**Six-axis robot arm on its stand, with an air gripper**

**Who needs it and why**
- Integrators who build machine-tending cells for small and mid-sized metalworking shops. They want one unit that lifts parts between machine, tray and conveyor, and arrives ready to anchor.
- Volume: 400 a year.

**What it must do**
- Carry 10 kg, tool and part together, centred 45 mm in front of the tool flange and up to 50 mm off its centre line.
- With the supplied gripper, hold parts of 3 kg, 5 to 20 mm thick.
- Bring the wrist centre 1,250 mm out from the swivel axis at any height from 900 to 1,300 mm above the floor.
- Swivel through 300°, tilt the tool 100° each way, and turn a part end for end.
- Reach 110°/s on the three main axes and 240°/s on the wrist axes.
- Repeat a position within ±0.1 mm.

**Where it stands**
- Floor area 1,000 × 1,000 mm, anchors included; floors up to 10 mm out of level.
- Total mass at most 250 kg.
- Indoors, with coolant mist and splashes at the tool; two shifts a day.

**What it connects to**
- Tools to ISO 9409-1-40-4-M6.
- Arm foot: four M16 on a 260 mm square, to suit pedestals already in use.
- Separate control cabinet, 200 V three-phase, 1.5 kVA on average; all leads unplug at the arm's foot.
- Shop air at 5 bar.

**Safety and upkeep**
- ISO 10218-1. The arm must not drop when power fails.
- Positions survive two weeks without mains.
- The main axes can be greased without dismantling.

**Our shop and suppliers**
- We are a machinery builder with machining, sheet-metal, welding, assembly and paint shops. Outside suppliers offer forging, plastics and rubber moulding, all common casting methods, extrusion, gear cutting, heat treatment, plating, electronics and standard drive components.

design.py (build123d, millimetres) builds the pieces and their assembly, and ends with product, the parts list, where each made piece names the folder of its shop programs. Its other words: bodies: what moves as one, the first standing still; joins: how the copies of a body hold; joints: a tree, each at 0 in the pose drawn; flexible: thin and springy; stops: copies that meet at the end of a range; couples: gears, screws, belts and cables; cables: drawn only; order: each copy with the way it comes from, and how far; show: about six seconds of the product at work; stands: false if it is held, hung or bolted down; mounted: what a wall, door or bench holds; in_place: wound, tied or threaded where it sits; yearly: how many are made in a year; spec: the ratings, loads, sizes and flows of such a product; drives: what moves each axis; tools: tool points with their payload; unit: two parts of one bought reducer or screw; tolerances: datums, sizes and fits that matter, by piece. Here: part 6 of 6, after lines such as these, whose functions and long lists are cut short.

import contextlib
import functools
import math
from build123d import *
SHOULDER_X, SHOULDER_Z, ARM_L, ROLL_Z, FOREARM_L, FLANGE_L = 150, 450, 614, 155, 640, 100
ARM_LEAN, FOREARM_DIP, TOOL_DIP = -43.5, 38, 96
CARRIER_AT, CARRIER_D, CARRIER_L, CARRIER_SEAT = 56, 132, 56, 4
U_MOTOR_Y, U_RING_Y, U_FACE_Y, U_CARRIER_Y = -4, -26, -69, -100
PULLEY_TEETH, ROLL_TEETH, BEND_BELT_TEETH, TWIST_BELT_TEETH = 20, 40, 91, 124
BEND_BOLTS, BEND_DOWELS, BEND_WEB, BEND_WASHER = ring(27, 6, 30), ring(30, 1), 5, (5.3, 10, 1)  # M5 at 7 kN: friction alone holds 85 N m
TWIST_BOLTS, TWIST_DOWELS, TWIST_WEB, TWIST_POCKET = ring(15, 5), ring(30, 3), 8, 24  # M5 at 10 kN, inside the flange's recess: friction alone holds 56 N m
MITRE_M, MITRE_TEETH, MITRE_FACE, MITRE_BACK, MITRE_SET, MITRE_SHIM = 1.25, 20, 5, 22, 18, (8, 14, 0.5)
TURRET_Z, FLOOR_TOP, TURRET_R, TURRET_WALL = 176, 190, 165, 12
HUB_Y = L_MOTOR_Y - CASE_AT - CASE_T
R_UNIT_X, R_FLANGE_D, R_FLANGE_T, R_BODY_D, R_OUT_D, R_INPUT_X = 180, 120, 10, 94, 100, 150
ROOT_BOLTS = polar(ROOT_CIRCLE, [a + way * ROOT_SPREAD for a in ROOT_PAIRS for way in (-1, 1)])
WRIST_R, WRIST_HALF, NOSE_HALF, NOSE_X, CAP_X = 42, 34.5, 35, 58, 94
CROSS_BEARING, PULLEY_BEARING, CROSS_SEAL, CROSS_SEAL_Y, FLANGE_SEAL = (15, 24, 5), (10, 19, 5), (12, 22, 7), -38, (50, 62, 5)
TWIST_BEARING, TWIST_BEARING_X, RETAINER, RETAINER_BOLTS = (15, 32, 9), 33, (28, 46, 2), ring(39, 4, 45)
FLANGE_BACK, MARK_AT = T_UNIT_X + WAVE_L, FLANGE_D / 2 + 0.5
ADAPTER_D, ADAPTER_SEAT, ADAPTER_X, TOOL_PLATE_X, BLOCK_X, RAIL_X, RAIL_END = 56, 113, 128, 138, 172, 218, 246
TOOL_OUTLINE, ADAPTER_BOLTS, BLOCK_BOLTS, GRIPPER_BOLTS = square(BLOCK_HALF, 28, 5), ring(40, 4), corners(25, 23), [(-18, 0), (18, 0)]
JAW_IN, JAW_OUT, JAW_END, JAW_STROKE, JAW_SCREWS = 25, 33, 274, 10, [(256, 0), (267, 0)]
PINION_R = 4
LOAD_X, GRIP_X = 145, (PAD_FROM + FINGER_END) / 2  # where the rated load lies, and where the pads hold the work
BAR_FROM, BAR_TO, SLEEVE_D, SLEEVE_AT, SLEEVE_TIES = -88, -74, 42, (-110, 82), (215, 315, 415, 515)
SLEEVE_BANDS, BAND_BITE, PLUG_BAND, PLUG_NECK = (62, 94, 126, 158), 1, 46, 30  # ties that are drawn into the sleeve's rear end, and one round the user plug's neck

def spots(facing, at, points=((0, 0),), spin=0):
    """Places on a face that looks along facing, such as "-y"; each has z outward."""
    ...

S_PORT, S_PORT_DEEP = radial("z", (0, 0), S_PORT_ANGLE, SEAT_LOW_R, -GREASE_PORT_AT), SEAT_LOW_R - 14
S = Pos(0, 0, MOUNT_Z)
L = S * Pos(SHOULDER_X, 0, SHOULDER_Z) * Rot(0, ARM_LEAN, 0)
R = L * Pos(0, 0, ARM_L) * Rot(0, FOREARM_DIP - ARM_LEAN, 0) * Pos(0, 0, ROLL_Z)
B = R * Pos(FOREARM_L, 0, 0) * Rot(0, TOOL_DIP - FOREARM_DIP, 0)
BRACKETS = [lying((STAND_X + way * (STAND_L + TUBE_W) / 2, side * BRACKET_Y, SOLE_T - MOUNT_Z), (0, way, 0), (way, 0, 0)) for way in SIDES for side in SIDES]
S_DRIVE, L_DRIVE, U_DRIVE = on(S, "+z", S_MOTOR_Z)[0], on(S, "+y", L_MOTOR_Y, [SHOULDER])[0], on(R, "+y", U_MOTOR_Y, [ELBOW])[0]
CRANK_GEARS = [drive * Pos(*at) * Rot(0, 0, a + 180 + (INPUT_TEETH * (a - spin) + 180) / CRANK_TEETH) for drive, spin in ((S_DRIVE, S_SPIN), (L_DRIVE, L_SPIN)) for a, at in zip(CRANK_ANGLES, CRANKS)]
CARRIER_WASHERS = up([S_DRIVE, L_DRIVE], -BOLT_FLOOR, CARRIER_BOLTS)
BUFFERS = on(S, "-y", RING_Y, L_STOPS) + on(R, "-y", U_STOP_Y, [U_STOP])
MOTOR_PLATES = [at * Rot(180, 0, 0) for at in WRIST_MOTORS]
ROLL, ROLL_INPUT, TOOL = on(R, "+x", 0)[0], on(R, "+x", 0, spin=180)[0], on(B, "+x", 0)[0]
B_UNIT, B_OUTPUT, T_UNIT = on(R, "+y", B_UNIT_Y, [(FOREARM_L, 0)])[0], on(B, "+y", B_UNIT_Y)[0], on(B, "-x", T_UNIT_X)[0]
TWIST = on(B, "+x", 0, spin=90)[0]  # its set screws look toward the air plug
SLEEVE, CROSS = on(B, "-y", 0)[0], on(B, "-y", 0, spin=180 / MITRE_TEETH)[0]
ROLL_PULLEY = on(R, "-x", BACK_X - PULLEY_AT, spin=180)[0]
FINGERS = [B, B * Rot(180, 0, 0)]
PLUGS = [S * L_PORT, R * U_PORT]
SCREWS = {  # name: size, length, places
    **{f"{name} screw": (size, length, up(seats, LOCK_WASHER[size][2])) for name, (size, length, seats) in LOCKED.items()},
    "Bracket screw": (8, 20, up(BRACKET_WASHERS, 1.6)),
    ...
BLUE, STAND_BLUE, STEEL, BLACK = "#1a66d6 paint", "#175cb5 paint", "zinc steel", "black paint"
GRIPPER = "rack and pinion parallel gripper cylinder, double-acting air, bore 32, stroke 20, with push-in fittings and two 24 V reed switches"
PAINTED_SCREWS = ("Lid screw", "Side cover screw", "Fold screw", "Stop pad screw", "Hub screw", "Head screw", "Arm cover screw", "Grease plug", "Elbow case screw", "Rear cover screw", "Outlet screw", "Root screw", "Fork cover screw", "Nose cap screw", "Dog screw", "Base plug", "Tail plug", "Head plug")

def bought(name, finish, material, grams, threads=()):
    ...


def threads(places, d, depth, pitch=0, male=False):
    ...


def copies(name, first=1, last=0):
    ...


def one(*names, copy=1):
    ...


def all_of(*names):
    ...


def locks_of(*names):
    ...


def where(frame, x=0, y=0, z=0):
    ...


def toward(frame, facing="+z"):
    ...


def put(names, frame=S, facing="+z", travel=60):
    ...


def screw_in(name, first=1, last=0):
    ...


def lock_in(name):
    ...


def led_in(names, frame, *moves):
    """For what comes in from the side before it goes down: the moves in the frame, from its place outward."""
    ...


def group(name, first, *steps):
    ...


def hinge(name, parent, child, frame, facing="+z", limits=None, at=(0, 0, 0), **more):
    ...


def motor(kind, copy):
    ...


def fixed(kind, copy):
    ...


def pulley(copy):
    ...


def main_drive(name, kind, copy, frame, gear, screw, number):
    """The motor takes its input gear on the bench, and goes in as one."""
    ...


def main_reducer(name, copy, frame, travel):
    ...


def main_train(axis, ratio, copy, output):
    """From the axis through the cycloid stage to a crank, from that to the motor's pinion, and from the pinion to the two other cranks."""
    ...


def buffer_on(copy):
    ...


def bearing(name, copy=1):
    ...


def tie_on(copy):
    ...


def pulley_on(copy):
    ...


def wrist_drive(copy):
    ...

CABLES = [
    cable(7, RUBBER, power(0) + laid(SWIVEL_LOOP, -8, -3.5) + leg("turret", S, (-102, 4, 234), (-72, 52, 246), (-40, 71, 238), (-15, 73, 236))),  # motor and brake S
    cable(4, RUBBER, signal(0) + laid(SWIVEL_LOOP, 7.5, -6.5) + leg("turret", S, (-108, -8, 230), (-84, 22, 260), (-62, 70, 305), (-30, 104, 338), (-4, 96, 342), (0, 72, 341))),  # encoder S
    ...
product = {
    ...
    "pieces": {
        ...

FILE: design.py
        "Bend belt": bought(f"toothed belt, pitch 4.5, 6 wide, {BEND_BELT_TEETH} teeth", "black rubber", "rubber CR", 7),
        "Twist belt": bought(f"toothed belt, pitch 4.5, 6 wide, {TWIST_BELT_TEETH} teeth", "black rubber", "rubber CR", 10),
        **{f"{name} bearing {part}": {"bought": f"BEARING {code}"} for name, code in (("Roll", 6805), ("Guard", 6803), ("Cross", 6802), ("Pulley", 6800), ("Twist", 6002)) for part in ("inner", "outer")},
        "Pivot bearing inner": bought("sealed thin-section ball bearing 6810, 50 x 65 x 7", "steel", "steel", 19),
        "Pivot bearing outer": bought("sealed thin-section ball bearing 6810, 50 x 65 x 7", "steel", "steel", 33),
        "Mitre gear": bought("hardened stock mitre gear, module 1.25, 20 teeth, bore 8 with keyway", "steel", "steel", 25, threads(spots("+x", 9, [(0, MITRE_SET)]), 3, 5)),
        "Pulley set screw": {"bought": "ISO4026 M3x6"},
        "Gear set screw": {"bought": "ISO4026 M3x5"},
        "Stub set screw": {"bought": "ISO4026 M3x4"},
        "Roll set screw": {"bought": "ISO4026 M4x8"},
        "Wave set screw": {"bought": "ISO4026 M4x6"},
        "Gripper body": bought(GRIPPER, "aluminium", "aluminium", 520, threads(spots("-z", BLOCK_X, GRIPPER_BOLTS), 6, 13)),
        "Gripper jaw": bought(GRIPPER, "steel", "steel", 55, threads(spots("+x", JAW_OUT, [(0, x) for x, _ in JAW_SCREWS]), 4, JAW_OUT - JAW_IN)),
        "Gripper pinion": bought(GRIPPER, "steel", "steel", 3),
        "Solenoid valve": bought("5/2 double solenoid air valve, 24 V 0.4 W", "#c9c9c2 plastic", "aluminium", 130),
        **{name: {"bought": f"ISO4762 M{size}x{length}", "finish": BLUE if name in PAINTED_SCREWS else "blackened steel" if name == "Eye plug" else STEEL} for name, (size, length, _) in SCREWS.items()},
    },
    "bodies": {
        "base": ["Base-1"],
        "turret": [*one("Turret", "Motor base", "Swivel dog", "Turret lid", "Lifting label", "Junction box", "Blind plug", "Side cover", "Grease inlet", "Cover nut", "Grease fitting", "Port plug", "Conduit grommet", "Harness grommet"), *one("Harness tie", "Tie screw", copy=2), *copies("Face O-ring", 1, 2), *copies("Main reducer carrier", 1, 2), *copies("Input seal", 1, 2), *copies("Carrier dowel", 1, 2), *copies("Stop pad", 1, 2), *copies("Stop sleeve", 1, 2), *copies("Stop pad screw", 1, 2), *copies("Dog dowel", 1, 2), *copies("Loop hanger", 1, 2),
                   *copies("Carrier washer", 1, len(CARRIER_WASHERS)), *fixed("Main", 1), *fixed("Shoulder", 1), *all_of("Carrier screw", "Motor base screw", "Hanger screw", "Dog screw", "Lid screw", "Junction screw", "Side cover screw", "Fold screw", "Tail plug", "Eye plug"), *copies("Motor screw", 1, 8),
                   *locks_of("Lid", "Junction", "Side cover", "Fold")],
        "lower arm": [*one("Lower arm", "Arm cover", "Elbow reducer carrier", "Outlet O-ring", "Grease plug"), "Main reducer case-2", "Main O-ring-2", "Carrier dowel-3", "Earth lug-2", *one("Harness tie", "Tie screw", copy=3), *copies("Conduit saddle", 1, 2), *copies("Edge trim", 1, 2),
                      *all_of("Hub screw", "Head screw", "Head plug", "Saddle screw", "Arm cover screw", "Bonding screw"), *locks_of("Saddle", "Arm cover")],
        "elbow": [*one("Elbow housing", "Elbow reducer case", "Elbow O-ring", "Rear cover", "Outlet cover", "User plug", "Cable gland", "Motor plate", "Roll belt", "Roll bearing outer", "Roll reducer case", "Roll seal", "Valve plate", "Solenoid valve", "Hose bar", "Bundle tie"),
                  *one("Lead coupler", "Encoder coupler", "Wrist power socket", "Wrist power plug", "Wrist signal socket", "Wrist signal plug"), *copies("Lead tie", 1, 4),
                  *one("Stop pad", "Stop sleeve", "Stop pad screw", copy=3), *copies("Sleeve tie", 1, len(SLEEVE_TIES)), *copies("Sleeve band", 1, len(SLEEVE_BANDS)), "Plug band-1", "Fitting plug-2",
                  "Input seal-3", "Conduit sleeve-1", "Port plug-2", *copies("Air outlet", 1, 2), *fixed("Main", 2), *fixed("Wrist", 1), *copies("Motor screw", 9, 12), *copies("Wrist motor screw", 1, 4), *copies("Motor plate screw", 1, 4),
                  *all_of("Elbow case screw", "Roll unit screw", "Coupler screw", "Rear cover screw", "Outlet screw", "Valve plate screw", "Valve screw", "Hose bar screw")],
        "forearm": [*one("Forearm", "Roll reducer output", "Guard tube", "Guard bearing inner", "Edge bush", "Root grip", "Root dowel", "Bend belt", "Twist belt", "Bend reducer case", "Pivot bearing outer"), *copies("Fork cover", 1, 2), *copies("Motor plate", 2, 3), *fixed("Wrist", 2), *fixed("Wrist", 3),
                    *copies("Wrist motor screw", 5, 12), *copies("Motor plate screw", 5, 12), *copies("Lead tie", 5, 8), *copies("Root washer", 1, len(ROOT_BOLTS)), *all_of("Root screw", "Bend unit screw", "Fork cover screw")],
        "wrist": [*one("Wrist body", "Bend reducer output", "Bend dowel", "Pivot sleeve", "Pivot bearing inner", "Cross seal", "Cross bearing outer", "Pulley bearing outer", "Twist bearing outer", "Bearing retainer", "Wrist reducer case", "Nose cap", "Flange seal"), *copies("Grease plug", 2, 3), *copies("Bend washer", 1, len(BEND_BOLTS)),
                  *all_of("Bend output screw", "Sleeve screw", "Retainer screw", "Nose cap screw")],
        "flange": [*one("Tool flange", "Flange dowel", "Tool adapter", "Tool plate", "Tool block", "Gripper body", "Wrist reducer output", "Tool tie"), "Tie screw-4", *copies("Twist dowel", 1, len(TWIST_DOWELS)), *one("Tool plate dowel", "Gripper dowel"), *copies("Tool locating pin", 1, 3), *locks_of("Tool plate"),
                   *all_of("Flange screw", "Adapter screw", "Tool plate screw", "Tool block screw", "Gripper screw")],
        **{jaw: [*one("Gripper jaw", "Finger", "Finger pad", "Pad facing", copy=k), *copies("Finger screw", 2 * k - 1, 2 * k), *copies("Pad screw", 2 * k - 1, 2 * k)] for k, jaw in ((1, "left jaw"), (2, "right jaw"))},
        "pinion": ["Gripper pinion-1"],
        "S rotor": one("Main motor rotor", "Main input gear", "Input gear screw"),
        "L rotor": ["Shoulder motor rotor-1", "Main input gear-2", "Input gear screw-2"],
        **{f"crank {k}": [f"Crank gear-{k}"] for k in range(1, len(CRANK_GEARS) + 1)},
        "U rotor": ["Main motor rotor-2", "Elbow input gear-1", "Elbow gear screw-1"],
        "R rotor": ["Wrist motor rotor-1", *pulley(1)],
        "B rotor": ["Wrist motor rotor-2", *pulley(2)],
        "T rotor": ["Wrist motor rotor-3", *pulley(3)],
        "R input": one("Roll shaft", "Roll pulley", "Roll set screw", "Roll bearing inner", "Guard bearing outer", "Roll wave generator", "Wave set screw"),
        "B input": ["Bend wave generator-1", *pulley(4)],
        "T cross shaft": [*one("Cross shaft", "Mitre gear", "Mitre shim", "Gear set screw", "Cross bearing inner", "Pulley bearing inner", "Shaft key"), "Shaft key-3", *pulley(5)],
        "T input": [*one("Twist shaft", "Twist bearing inner", "Wrist wave generator", "Stub set screw"), *one("Mitre gear", "Mitre shim", "Gear set screw", "Shaft key", copy=2)],
    },
    "joins": [  # the stand is MIG welded
        *[[f"Runner-{k}", f"Sill-{n}", "weld"] for k in range(1, 5) for n in (1, 2)],
        *[[f"{name}-{k}", f"Sill-{(k + 1) // 2}", "weld"] for name in ("Sill cap", "Leg") for k in range(1, 5)],
        *[[f"Leg-{k}", f"{name}-{2 - k % 2}", "weld"] for name in ("Runner", "Side rail") for k in range(1, 5)],
        *[[f"Side rail-{k}", name, "weld"] for k in (1, 2) for name in one("Front rail", "Rear rail", "Top plate")],
        *[[name, "Top plate-1", "weld"] for name in one("Front rail", "Rear rail")],
        *[[f"Guard rail-{k}", f"Runner-{k}", "weld"] for k in (1, 2)],
        *[[f"Tread plate-{k}", name, "weld"] for k in (1, 2) for name in (f"Runner-{k}", f"Runner-{k + 2}", "Sill-1", "Sill-2")],
        *[[f"Foot pad-{k}", f"Sill-{n}", "weld"] for k, n in ((1, 2), (2, 1), (3, 1), (4, 2))],
        *[[f"Anchor bracket-{k}", f"Anchor sole-{k}", "weld"] for k in range(1, 5)],
        *[[f"Nut bar-{k}", f"Sill-{(k + 1) // 2}", "weld"] for k in range(1, 5)],
        ["Cable duct-1", "Leg-3", "glue"], ["Cell clip-1", "Battery cover-1", "glue"], ["Lifting label-1", "Turret lid-1", "glue"], ["Harness grommet-1", "Turret-1", "glue"], ["Drum liner-1", "Base-1", "glue"],  # by their own adhesive backs
        *[[name, "Elbow housing-1", "glue"] for name in one("Lead coupler", "Encoder coupler", "Bundle tie") + copies("Lead tie", 1, 4)], *[[name, "Forearm-1", "glue"] for name in copies("Lead tie", 5, 8)],  # and so are these
        *[[a, b, "glue"] for a, b in (("Guard tube-1", "Roll reducer output-1"), ("Guard bearing inner-1", "Guard tube-1"), ("Roll bearing outer-1", "Elbow housing-1"), ("Pivot bearing outer-1", "Forearm-1"),
                                      ("Cross bearing outer-1", "Pivot sleeve-1"), ("Pulley bearing outer-1", "Pivot sleeve-1"))],  # retaining compound

        *[[f"Pad facing-{k}", f"Finger pad-{k}", "glue"] for k in (1, 2)],
        *[[f"Edge trim-{k}", "Arm cover-1", "clamp"] for k in (1, 2)],
        *[[f"Sleeve tie-{k}", "Hose bar-1", "tie"] for k in range(1, len(SLEEVE_TIES) + 1)], ["Plug band-1", "User plug-1", "tie"],
        *[[f"Stop pad-{k}", f"Stop sleeve-{k}", "press"] for k in range(1, len(BUFFERS) + 1)],
        *[[pin, seat, "press"] for seat, pins in (("Turret-1", copies("Dog dowel", 1, 2)), ("Tool flange-1", copies("Twist dowel", 1, len(TWIST_DOWELS))),
                                                  ("Tool plate-1", ["Tool plate dowel-1", *copies("Tool locating pin", 1, 2)]), ("Tool block-1", ["Gripper dowel-1", "Tool locating pin-3"])) for pin in pins],
        ["Encoder cell-1", "Cell clip-1", "snap"],
        *[[f"Pulley rim-{k}", f"Pulley-{k}", "press"] for k in range(1, 6)],
        *[[a, b, "press"] for a, b in (
            ("Input seal-1", "Motor base-1"), ("Input seal-2", "Turret-1"), ("Input seal-3", "Elbow housing-1"), ("Roll seal-1", "Elbow housing-1"), ("Flange seal-1", "Nose cap-1"),
            ("Carrier dowel-1", "Motor base-1"), ("Carrier dowel-2", "Turret-1"), ("Carrier dowel-3", "Lower arm-1"), ("Flange dowel-1", "Tool flange-1"), ("Bend dowel-1", "Wrist body-1"), ("Root dowel-1", "Forearm-1"),
            ("Blind plug-1", "Junction box-1"), ("Conduit sleeve-1", "Outlet cover-1"), ("Edge bush-1", "Guard tube-1"), ("Root grip-1", "Forearm-1"), ("Swivel stop-1", "Base-1"), ("Cross seal-1", "Pivot sleeve-1"),
            ("Guard bearing outer-1", "Roll pulley-1"), ("Roll bearing inner-1", "Roll shaft-1"), ("Pivot bearing inner-1", "Pivot sleeve-1"),
            ("Cross bearing inner-1", "Cross shaft-1"), ("Pulley bearing inner-1", "Cross shaft-1"),
            ("Twist bearing inner-1", "Twist shaft-1"))],
    ],
    "joints": [  # from the parking pose, L and B have their whole travel once the controller has opened the elbow
        hinge("S", "base", "turret", S, "+z", [-170, 170], (0, 0, TURRET_Z)),
        hinge("L", "turret", "lower arm", L, "+y", [-90 - ARM_LEAN, 155 - ARM_LEAN], (0, HUB_Y, 0), after={"U": -215}),
        hinge("U", "lower arm", "elbow", L, "+y", [-160 - FOREARM_DIP + ARM_LEAN, 83 - FOREARM_DIP + ARM_LEAN], (0, U_FACE_Y, ARM_L)),
        hinge("R", "elbow", "forearm", R, "+x", [-180, 180], (R_UNIT_X, 0, 0)),
        hinge("B", "forearm", "wrist", B, "+y", [-135 - TOOL_DIP + FOREARM_DIP, 135 - TOOL_DIP + FOREARM_DIP], after={"U": -58}),
        hinge("T", "wrist", "flange", B, "+x", [-360, 360], (FLANGE_BACK, 0, 0)),
        *[{"name": name, "type": "slide", "on": "flange", "moves": jaw, "at": where(frame, RAIL_END - 7, JAW_IN), "axis": toward(frame, "-y"), "range": [0, JAW_STROKE]} for name, jaw, frame in zip(("grip", "second jaw"), ("left jaw", "right jaw"), FINGERS)],
        hinge("pinion", "flange", "pinion", TOOL, at=(0, 0, RAIL_END - 19)),
        hinge("S rotor", "turret", "S rotor", S_DRIVE), hinge("L rotor", "turret", "L rotor", L_DRIVE), hinge("U rotor", "elbow", "U rotor", U_DRIVE),
        *[hinge(f"crank {k}", "turret", f"crank {k}", frame, at=(0, 0, 4 - CARRIER_AT - CARRIER_L)) for k, frame in enumerate(CRANK_GEARS, 1)],
        hinge("R rotor", "elbow", "R rotor", MOTOR_PLATES[0]), hinge("B rotor", "forearm", "B rotor", MOTOR_PLATES[1]), hinge("T rotor", "forearm", "T rotor", MOTOR_PLATES[2]),
        hinge("R input", "elbow", "R input", ROLL_PULLEY), hinge("B input", "forearm", "B input", B_UNIT),
        hinge("T cross shaft", "wrist", "T cross shaft", CROSS, at=(0, 0, WRIST_HALF)), hinge("T input", "wrist", "T input", TOOL, at=(0, 0, TWIST_BEARING_X)),
    ],
    "stops": [{"joint": joint, "at": at, "between": [jaw, "Gripper body-1"]} for joint, jaw in (("grip", "Gripper jaw-1"), ("second jaw", "Gripper jaw-2")) for at in (0, JAW_STROKE)],
    "couples": [
        *[couple for axis, ratio, n, output in (("S", 160, 1, "Main reducer carrier-1"), ("L", -160, 2, "Main reducer case-2")) for couple in main_train(axis, ratio, n, output)],
        {"follows": "U rotor", "drive": "U", "ratio": -140, "between": ["Elbow input gear-1", "Elbow reducer carrier-1"], "unit": True},
        {"follows": "R input", "drive": "R", "ratio": -50, "between": ["Roll wave generator-1", "Roll reducer output-1"], "unit": True},
        {"follows": "R rotor", "drive": "R input", "between": ["Pulley-1", "Roll pulley-1"], "belt": "Roll belt-1"},
        {"follows": "B input", "drive": "B", "ratio": -100, "between": ["Bend wave generator-1", "Bend reducer output-1"], "unit": True},
        {"follows": "B rotor", "drive": "B input", "between": ["Pulley-2", "Pulley-4"], "belt": "Bend belt-1"},
        {"follows": "T input", "drive": "T", "ratio": -80, "between": ["Wrist wave generator-1", "Wrist reducer output-1"], "unit": True},
        {"follows": "T cross shaft", "drive": "T input", "ratio": -1, "between": ["Mitre gear-1", "Mitre gear-2"]},
        {"follows": "T rotor", "drive": "T cross shaft", "between": ["Pulley-3", "Pulley-5"], "belt": "Twist belt-1"},  # motor T also turns once for each turn of B
        {"follows": "pinion", "drive": "grip", "ratio": math.degrees(1 / PINION_R), "between": ["Gripper pinion-1", "Gripper jaw-1"], "unit": True},
        {"follows": "second jaw", "drive": "pinion", "ratio": math.radians(PINION_R), "between": ["Gripper jaw-2", "Gripper pinion-1"], "unit": True},
    ],
    "drives": [  # motor torque x ratio x efficiency, or the reducer's rating where that is less
        {"joint": "S", "by": motor("Main", 1)[:2], "rated": 340, "peak": 1070, "speed": 140, "brake": True},
        {"joint": "L", "by": motor("Shoulder", 1)[:2], "rated": 600, "peak": 1500, "speed": 130, "brake": True},
        {"joint": "U", "by": motor("Main", 2)[:2], "rated": 245, "peak": 610, "speed": 135, "brake": True},
        {"joint": "R", "by": motor("Wrist", 1)[:2], "rated": 22, "peak": 66, "speed": 270, "brake": True},
        {"joint": "B", "by": motor("Wrist", 2)[:2], "rated": 22, "peak": 54, "speed": 270, "brake": True},
        {"joint": "T", "by": motor("Wrist", 3)[:2], "rated": 16, "peak": 43, "speed": 400, "brake": True, "with": "B"},
        {"joint": "grip", "by": ["Gripper body-1", "Gripper jaw-1"], "rated": 160, "peak": 190, "speed": 100},
    ],
    # The arm is rated for 10 kg of tool and work together, 145 from axis B, which is 14.2 N m. This gripper takes 4.1 N m of that,
    # and holds its work 316 from the axis: so the work between its pads may weigh 3 kg.
    "tools": [{"on": "Tool flange-1", "at": where(B, LOAD_X), "payload_kg": 10}],
    "cables": CABLES,
    # Every set screw, and every screw in a moving link, goes in with medium thread-locker; plugs and fittings with thread sealant;
    # The wrist's pulleys and gears are driven by their keys; the set screws only keep them in place along the shaft.
    # To change belt R: take off the rear cover, put a spare cell on the signal plug, pull both plugs on the bulkhead, and slide motor R in.
    # To grease the elbow: take out the plug in the arm's head, and pump at the port in the housing's ring until clean grease comes.
    # To change motor S: lift it 30 with its input gear, tip it 8 degrees to the rear, and draw it out past the shoulder's ring.
    # To lift the robot: park it, and sling it by three legs, from eyebolts in the turret's two lugs and from the elbow's ear, which keeps it upright.
    "order": [
        {"put": ["Sill-2"]}, put(copies("Runner", 1, 4), S, "+x"), put("Sill-1", S, "+x"), put(["Nut bar-2", "Nut bar-3"], S, "+y", 250), put(["Nut bar-1", "Nut bar-4"], S, "-y", 250),
        put(["Sill cap-2", "Sill cap-3"], S, "+y"), put(["Sill cap-1", "Sill cap-4"], S, "-y"),
        put(copies("Leg", 1, 4)), put(copies("Side rail", 1, 2)), put("Front rail-1", S, "+x"), put("Rear rail-1", S, "-x"), put("Top plate-1"),
        put(copies("Tread plate", 1, 2)), put(copies("Guard rail", 1, 2)), put(copies("Foot pad", 1, 4)), put(copies("Levelling foot", 1, 4), S, "-z", 90), put(copies("Lock nut", 1, 4)),
        *[step for k, at in enumerate(BRACKETS, 1) for step in (group(f"anchor {k}", f"Anchor sole-{k}", put(f"Anchor bracket-{k}")), put(f"@anchor {k}", at), put(copies("Bracket washer", 2 * k - 1, 2 * k), at), screw_in("Bracket screw", 2 * k - 1, 2 * k))],
        put("Cable duct-1", S, "-y"), put("Air regulator-1", S, "-x"), *lock_in("Regulator"),
        group("base", "Base-1", put("Swivel stop-1"), screw_in("Base plug"), put("Drain fitting-2", S, "-z"), put("Drum liner-1", S, "+z", 170), *tie_on(1),
              group("turret", "Motor base-1", put("Input seal-1", S, "-z"), put("Carrier dowel-1", S, "-z"), put("Grease fitting-1", S_DRIVE * S_PORT, "+z", 15), put(copies("Loop hanger", 1, 2), S, "-z", 20), screw_in("Hanger screw"),
                    *main_reducer("reducer S", 1, S_DRIVE, 60), put("Main O-ring-1", S, "-z", 20),
                    *main_drive("motor S", "Main", 1, S_DRIVE, "Main input gear-1", "Input gear screw-1", 1),
                    group("turret casting", "Turret-1", put(copies("Dog dowel", 1, 2), S, "-z", 15), put("Carrier dowel-2", S, "-y")), put("@turret casting", S, "+z", 260), screw_in("Motor base screw"), put("Swivel dog-1", S, "-z"), screw_in("Dog screw")),
              put("@turret", S, "+z", 100), screw_in("Swivel case screw")),
        put("@base"), *[led_in(copies(name, k, k + 1), S, (0, 0, 40), (0, way * 200, 0)) for name in ("Foot washer", "Foot screw") for k, way in ((1, -1), (3, 1))],
        put("Input seal-2", S, "-y"), *main_reducer("reducer L", 2, L_DRIVE, 30), put("Main O-ring-2", S, "-y", 25),
        *main_drive("motor L", "Shoulder", 1, L_DRIVE, "Main input gear-2", "Input gear screw-2", 2),
        *buffer_on(1), *buffer_on(2), screw_in("Eye plug"), screw_in("Tail plug"), put("Port plug-1", PLUGS[0], "+z", 12), put("Harness grommet-1", S, "+z", 30), *tie_on(2),
        group("lower arm", "Lower arm-1", put("Carrier dowel-3", S, "+y")), put("@lower arm", S, "-y", 90), screw_in("Hub screw"), screw_in("Grease plug", 1, 1), *tie_on(3), put("Earth lug-2", S, "-y"), screw_in("Bonding screw"),
        put(copies("Conduit saddle", 1, 2), S, "-y"), *lock_in("Saddle"), screw_in("Head plug"),
        group("elbow", "Elbow housing-1", put("Input seal-3", S, "-y"), *buffer_on(3), put("Port plug-2", PLUGS[1], "+z", 12),
              group("reducer U", one("Elbow reducer case", "Elbow reducer carrier"), put("Elbow O-ring-1", S, "+y", 20), put("Outlet O-ring-1", S, "-y", 10)), put("@reducer U", S, "-y"), screw_in("Elbow case screw")),
        put("@elbow", S, "+y"), screw_in("Head screw"), *main_drive("motor U", "Main", 2, U_DRIVE, "Elbow input gear-1", "Elbow gear screw-1", 3),
        *[led_in([f"Lead tie-{k}"], R, (-8 * (k < 3), -10 * (k > 2), 30 if k % 2 else -30), (0, -170, 0)) for k in range(1, 5)], led_in(["Bundle tie-1"], R, (10, 0, 0), (0, -60, 0)),
        put(one("Roll reducer case", "Roll reducer output", "Roll wave generator"), R, "+x", 80), screw_in("Roll unit screw"), put("Roll seal-1", R, "+x", 20),
        group("roll shaft", "Roll shaft-1", put(bearing("Roll"), R, "-x", 30)), put("@roll shaft", R, "-x", 240), put("Wave set screw-1", R, "-y", 260), put("Guard tube-1", R, "-x", 280),
        put(one("Wrist power socket", "Wrist power plug"), R, "-x", 20), put(one("Wrist signal socket", "Wrist signal plug"), R, "-x", 20), screw_in("Coupler screw"),
        put("Cable gland-1", R, "+y", 20), put(one("Lead coupler", "Encoder coupler"), R, "-y", 60),
        *wrist_drive(1), group("roll pulley", "Roll pulley-1", put(bearing("Guard"), R, "-x", 10)), put("@roll pulley", R, "-x", 30), put("Roll set screw-1", R, "-y", 20), put("Edge bush-1", R, "-x", 10), {"put": ["Roll belt-1"], "in_place": "wound"},
        group("forearm", "Forearm-1", put("Root dowel-1", R, "-x", 15), put("Root grip-1", R, "-x", 20), *[led_in([f"Lead tie-{k}"], R, (0, 0, 20 if k < 7 else -20), (0, 90, 0)) for k in range(5, 9)],
              group("wrist body", "Wrist body-1", put("Bend dowel-1", R, "+y", 15)), put("@wrist body", R, "+x", 110),
              put(one("Bend reducer case", "Bend reducer output", "Bend wave generator"), R, "+y"), screw_in("Bend unit screw"),
              put(copies("Bend washer", 1, len(BEND_BOLTS)), R, "-y", 90), screw_in("Bend output screw"),
              group("cross shaft", "Pivot sleeve-1", put(bearing("Pivot"), R, "+y", 25), put("Cross seal-1", R, "+y", 20),  # each inner ring is pressed on directly, with the shaft's gear end backed up
                    group("cross spindle", "Cross shaft-1", put(bearing("Cross"), R, "-y", 40)), put("@cross spindle", R, "+y"), put(bearing("Pulley"), R, "-y", 22),
                    put("Mitre shim-1", R, "+y", 20), put(["Shaft key-1", "Shaft key-3"], CROSS, "-x", 5), put("Mitre gear-1", R, "+y", 20), put("Gear set screw-1", CROSS, "+x", 10)),
              put("@cross shaft", R, "-y"), screw_in("Sleeve screw"),
              group("twist shaft", "Twist shaft-1", put(bearing("Twist"), B, "+x", 25), put("Mitre shim-2", B, "-x", 20), put("Shaft key-2", TWIST, "-x", 5), put("Mitre gear-2", B, "-x", 20), put("Gear set screw-2", TWIST, "+x", 10)),
              put("@twist shaft", B, "+x"), put("Bearing retainer-1", B, "+x", 25), screw_in("Retainer screw"),
              put(one("Wrist reducer case", "Wrist reducer output", "Wrist wave generator"), B, "+x", 25), put("Stub set screw-1", TWIST, "+x", 40),
              put("Nose cap-1", B, "+x"), screw_in("Nose cap screw"), put("Flange seal-1", B, "+x", 15),
              group("flange", "Tool flange-1", put(copies("Twist dowel", 1, len(TWIST_DOWELS)), B, "-x", 10), put("Flange dowel-1", B, "+x", 15)), put("@flange", B, "+x", 25), screw_in("Flange screw"), screw_in("Grease plug", 2, 3),
              *pulley_on(4), *pulley_on(5), *wrist_drive(2), *wrist_drive(3), {"put": ["Bend belt-1"], "in_place": "wound"}, {"put": ["Twist belt-1"], "in_place": "wound"}),
        put("@forearm", R, "+x"), *[led_in(copies(name, k, k + 3), R, (32, 0, 0), (0, 0, way * 80)) for name in ("Root washer", "Root screw") for k, way in ((1, 1), (5, -1))],
        put("Fork cover-1", R, "+y", 20), screw_in("Fork cover screw", 1, 6), put("Fork cover-2", R, "-y", 20), screw_in("Fork cover screw", 7, 12), put("Rear cover-1", R, "-x", 40), screw_in("Rear cover screw"),
        put("Outlet cover-1", R, "-y"), screw_in("Outlet screw"), put(["User plug-1", "Conduit sleeve-1", *copies("Air outlet", 1, 2)], R, "-y", 20), put("Fitting plug-2", R, "-y", 15),
        group("arm cover", "Arm cover-1", put("Edge trim-1", L, "-z", 30), put("Edge trim-2", L, "+z", 30)), put("@arm cover", S, "-y"), *lock_in("Arm cover"), put("Conduit grommet-1", S, "-y"),
        group("side cover", "Side cover-1", put("Grease inlet-1", S, "-y", 16), put("Cover nut-1", S, "+y", 14)), put("@side cover", S, "-y"), *lock_in("Side cover"), *lock_in("Fold"),
        group("lid", "Turret lid-1", put("Junction box-1"), *lock_in("Junction"), put("Blind plug-1", S, "-y", 10), put("Lifting label-1", S, "+z", 10)), put("@lid", S, "+z", 15), *lock_in("Lid"),
        group("panel", "Connector plate-1", put(one("Encoder connector", "Power connector", "User socket", "Drain fitting", "Blank cover") + copies("Air inlet", 1, 2), S, "-x", 25), screw_in("Connector screw"), screw_in("Socket screw"), put("Fitting plug-1", S, "-x", 15),
              put("Earth lug-1", S, "+x"), screw_in("Earth screw"),
              group("battery board", "Battery cover-1", put(copies("Board post", 1, 2), S, "+x"), screw_in("Board screw", 1, 2), put("Cell clip-1", S, "+x"), put("Battery board-1", S, "+x"), screw_in("Board screw", 3, 4),
                    put("Encoder cell-1", S, "+z", 25)), put("@battery board", S, "-x", 35), screw_in("Hatch screw")),
        put("@panel", S, "-x", 30), screw_in("Panel screw"),
        put("Valve plate-1", R), screw_in("Valve plate screw"), put(one("Solenoid valve", "Hose bar"), R), screw_in("Valve screw"), screw_in("Hose bar screw"), {"put": copies("Sleeve tie", 1, len(SLEEVE_TIES)), "in_place": "tied"},
        {"put": copies("Sleeve band", 1, len(SLEEVE_BANDS)), "in_place": "tied"}, {"put": ["Plug band-1"], "in_place": "tied"},
        put("Tool adapter-1", B, "+x", 20), led_in(all_of("Adapter screw"), B, (45, 0, 0), (0, 0, 200)),
        group("tool plate", "Tool plate-1", put(["Tool plate dowel-1", "Tool locating pin-2"], B, "+x", 20), put("Tool locating pin-1", B, "-x", 10)), put("@tool plate", B, "+x", 20),
        *[led_in(names, B, (25, 0, 0), (0, 0, 200)) for names in (locks_of("Tool plate"), all_of("Tool plate screw"))],
        group("gripper", ["Gripper body-1", "Gripper pinion-1", *copies("Gripper jaw", 1, 2)], group("tool block", "Tool block-1", put(["Gripper dowel-1", "Tool locating pin-3"], B, "+x", 10), put("Tool tie-1", B, "-y", 10), screw_in("Tie screw", 4, 4)), put("@tool block", B, "-x"), screw_in("Gripper screw"),
              *[step for k, at in enumerate(FINGERS, 1) for step in (group(f"finger {k}", f"Finger-{k}", put(f"Finger pad-{k}", at, "-y", 10), screw_in("Pad screw", 2 * k - 1, 2 * k), put(f"Pad facing-{k}", at, "-y", 10)), put(f"@finger {k}", at, "+y", 30), screw_in("Finger screw", 2 * k - 1, 2 * k))]),
        put("@gripper", B, "+x", 20), led_in(all_of("Tool block screw"), B, (220, 0, 0), (0, 0, 200)),
    ],
    "show": [
        {"move": {"L": 62, "U": -58, "B": 0}, "seconds": 1.2},
        {"move": {"S": -85, "L": 100, "U": -90, "B": -16}, "seconds": 1.2},
        {"move": {"grip": JAW_STROKE}, "seconds": 0.3},
        {"move": {"S": 0, "L": 45, "U": -100, "R": 90, "B": -100, "T": 90}, "seconds": 1.3},
        {"move": {"S": 90, "L": 100, "U": -90, "R": 0, "B": -16, "T": -60}, "seconds": 1.3},
        {"move": {"grip": 0}, "seconds": 0.3},
        {"move": {"S": 0, "L": 0, "U": 0, "B": 0, "T": 0}, "seconds": 1.4},
    ],
    "mounted": copies("Anchor sole", 1, 4),  # each by an M16 floor anchor
    "stands": False,
    "tolerances": {"Cross shaft": {"features": [{"at": [0, CROSS_SEAL[0] / 2, -CROSS_SEAL_Y], "size": "h8", "ra": 0.4}]}},  # the seal's track
    "spec": {"grams": 130000 + 82000 + 2500,  # the robot's 130 kg, and an estimate for the stand and the tool
             "volts": 200, "watts": 1500,  # 1.5 kVA of three-phase, taken by the controller
             "mates": [["Tool flange-1", "PCD 40"], ["Base-1", "holes 260"]],
             "loads": [{"on": "Tool flange-1", "newtons": 98, "at": where(B, LOAD_X)}, {"on": "Finger pad-1", "newtons": 30, "at": where(B, GRIP_X)}]},
}
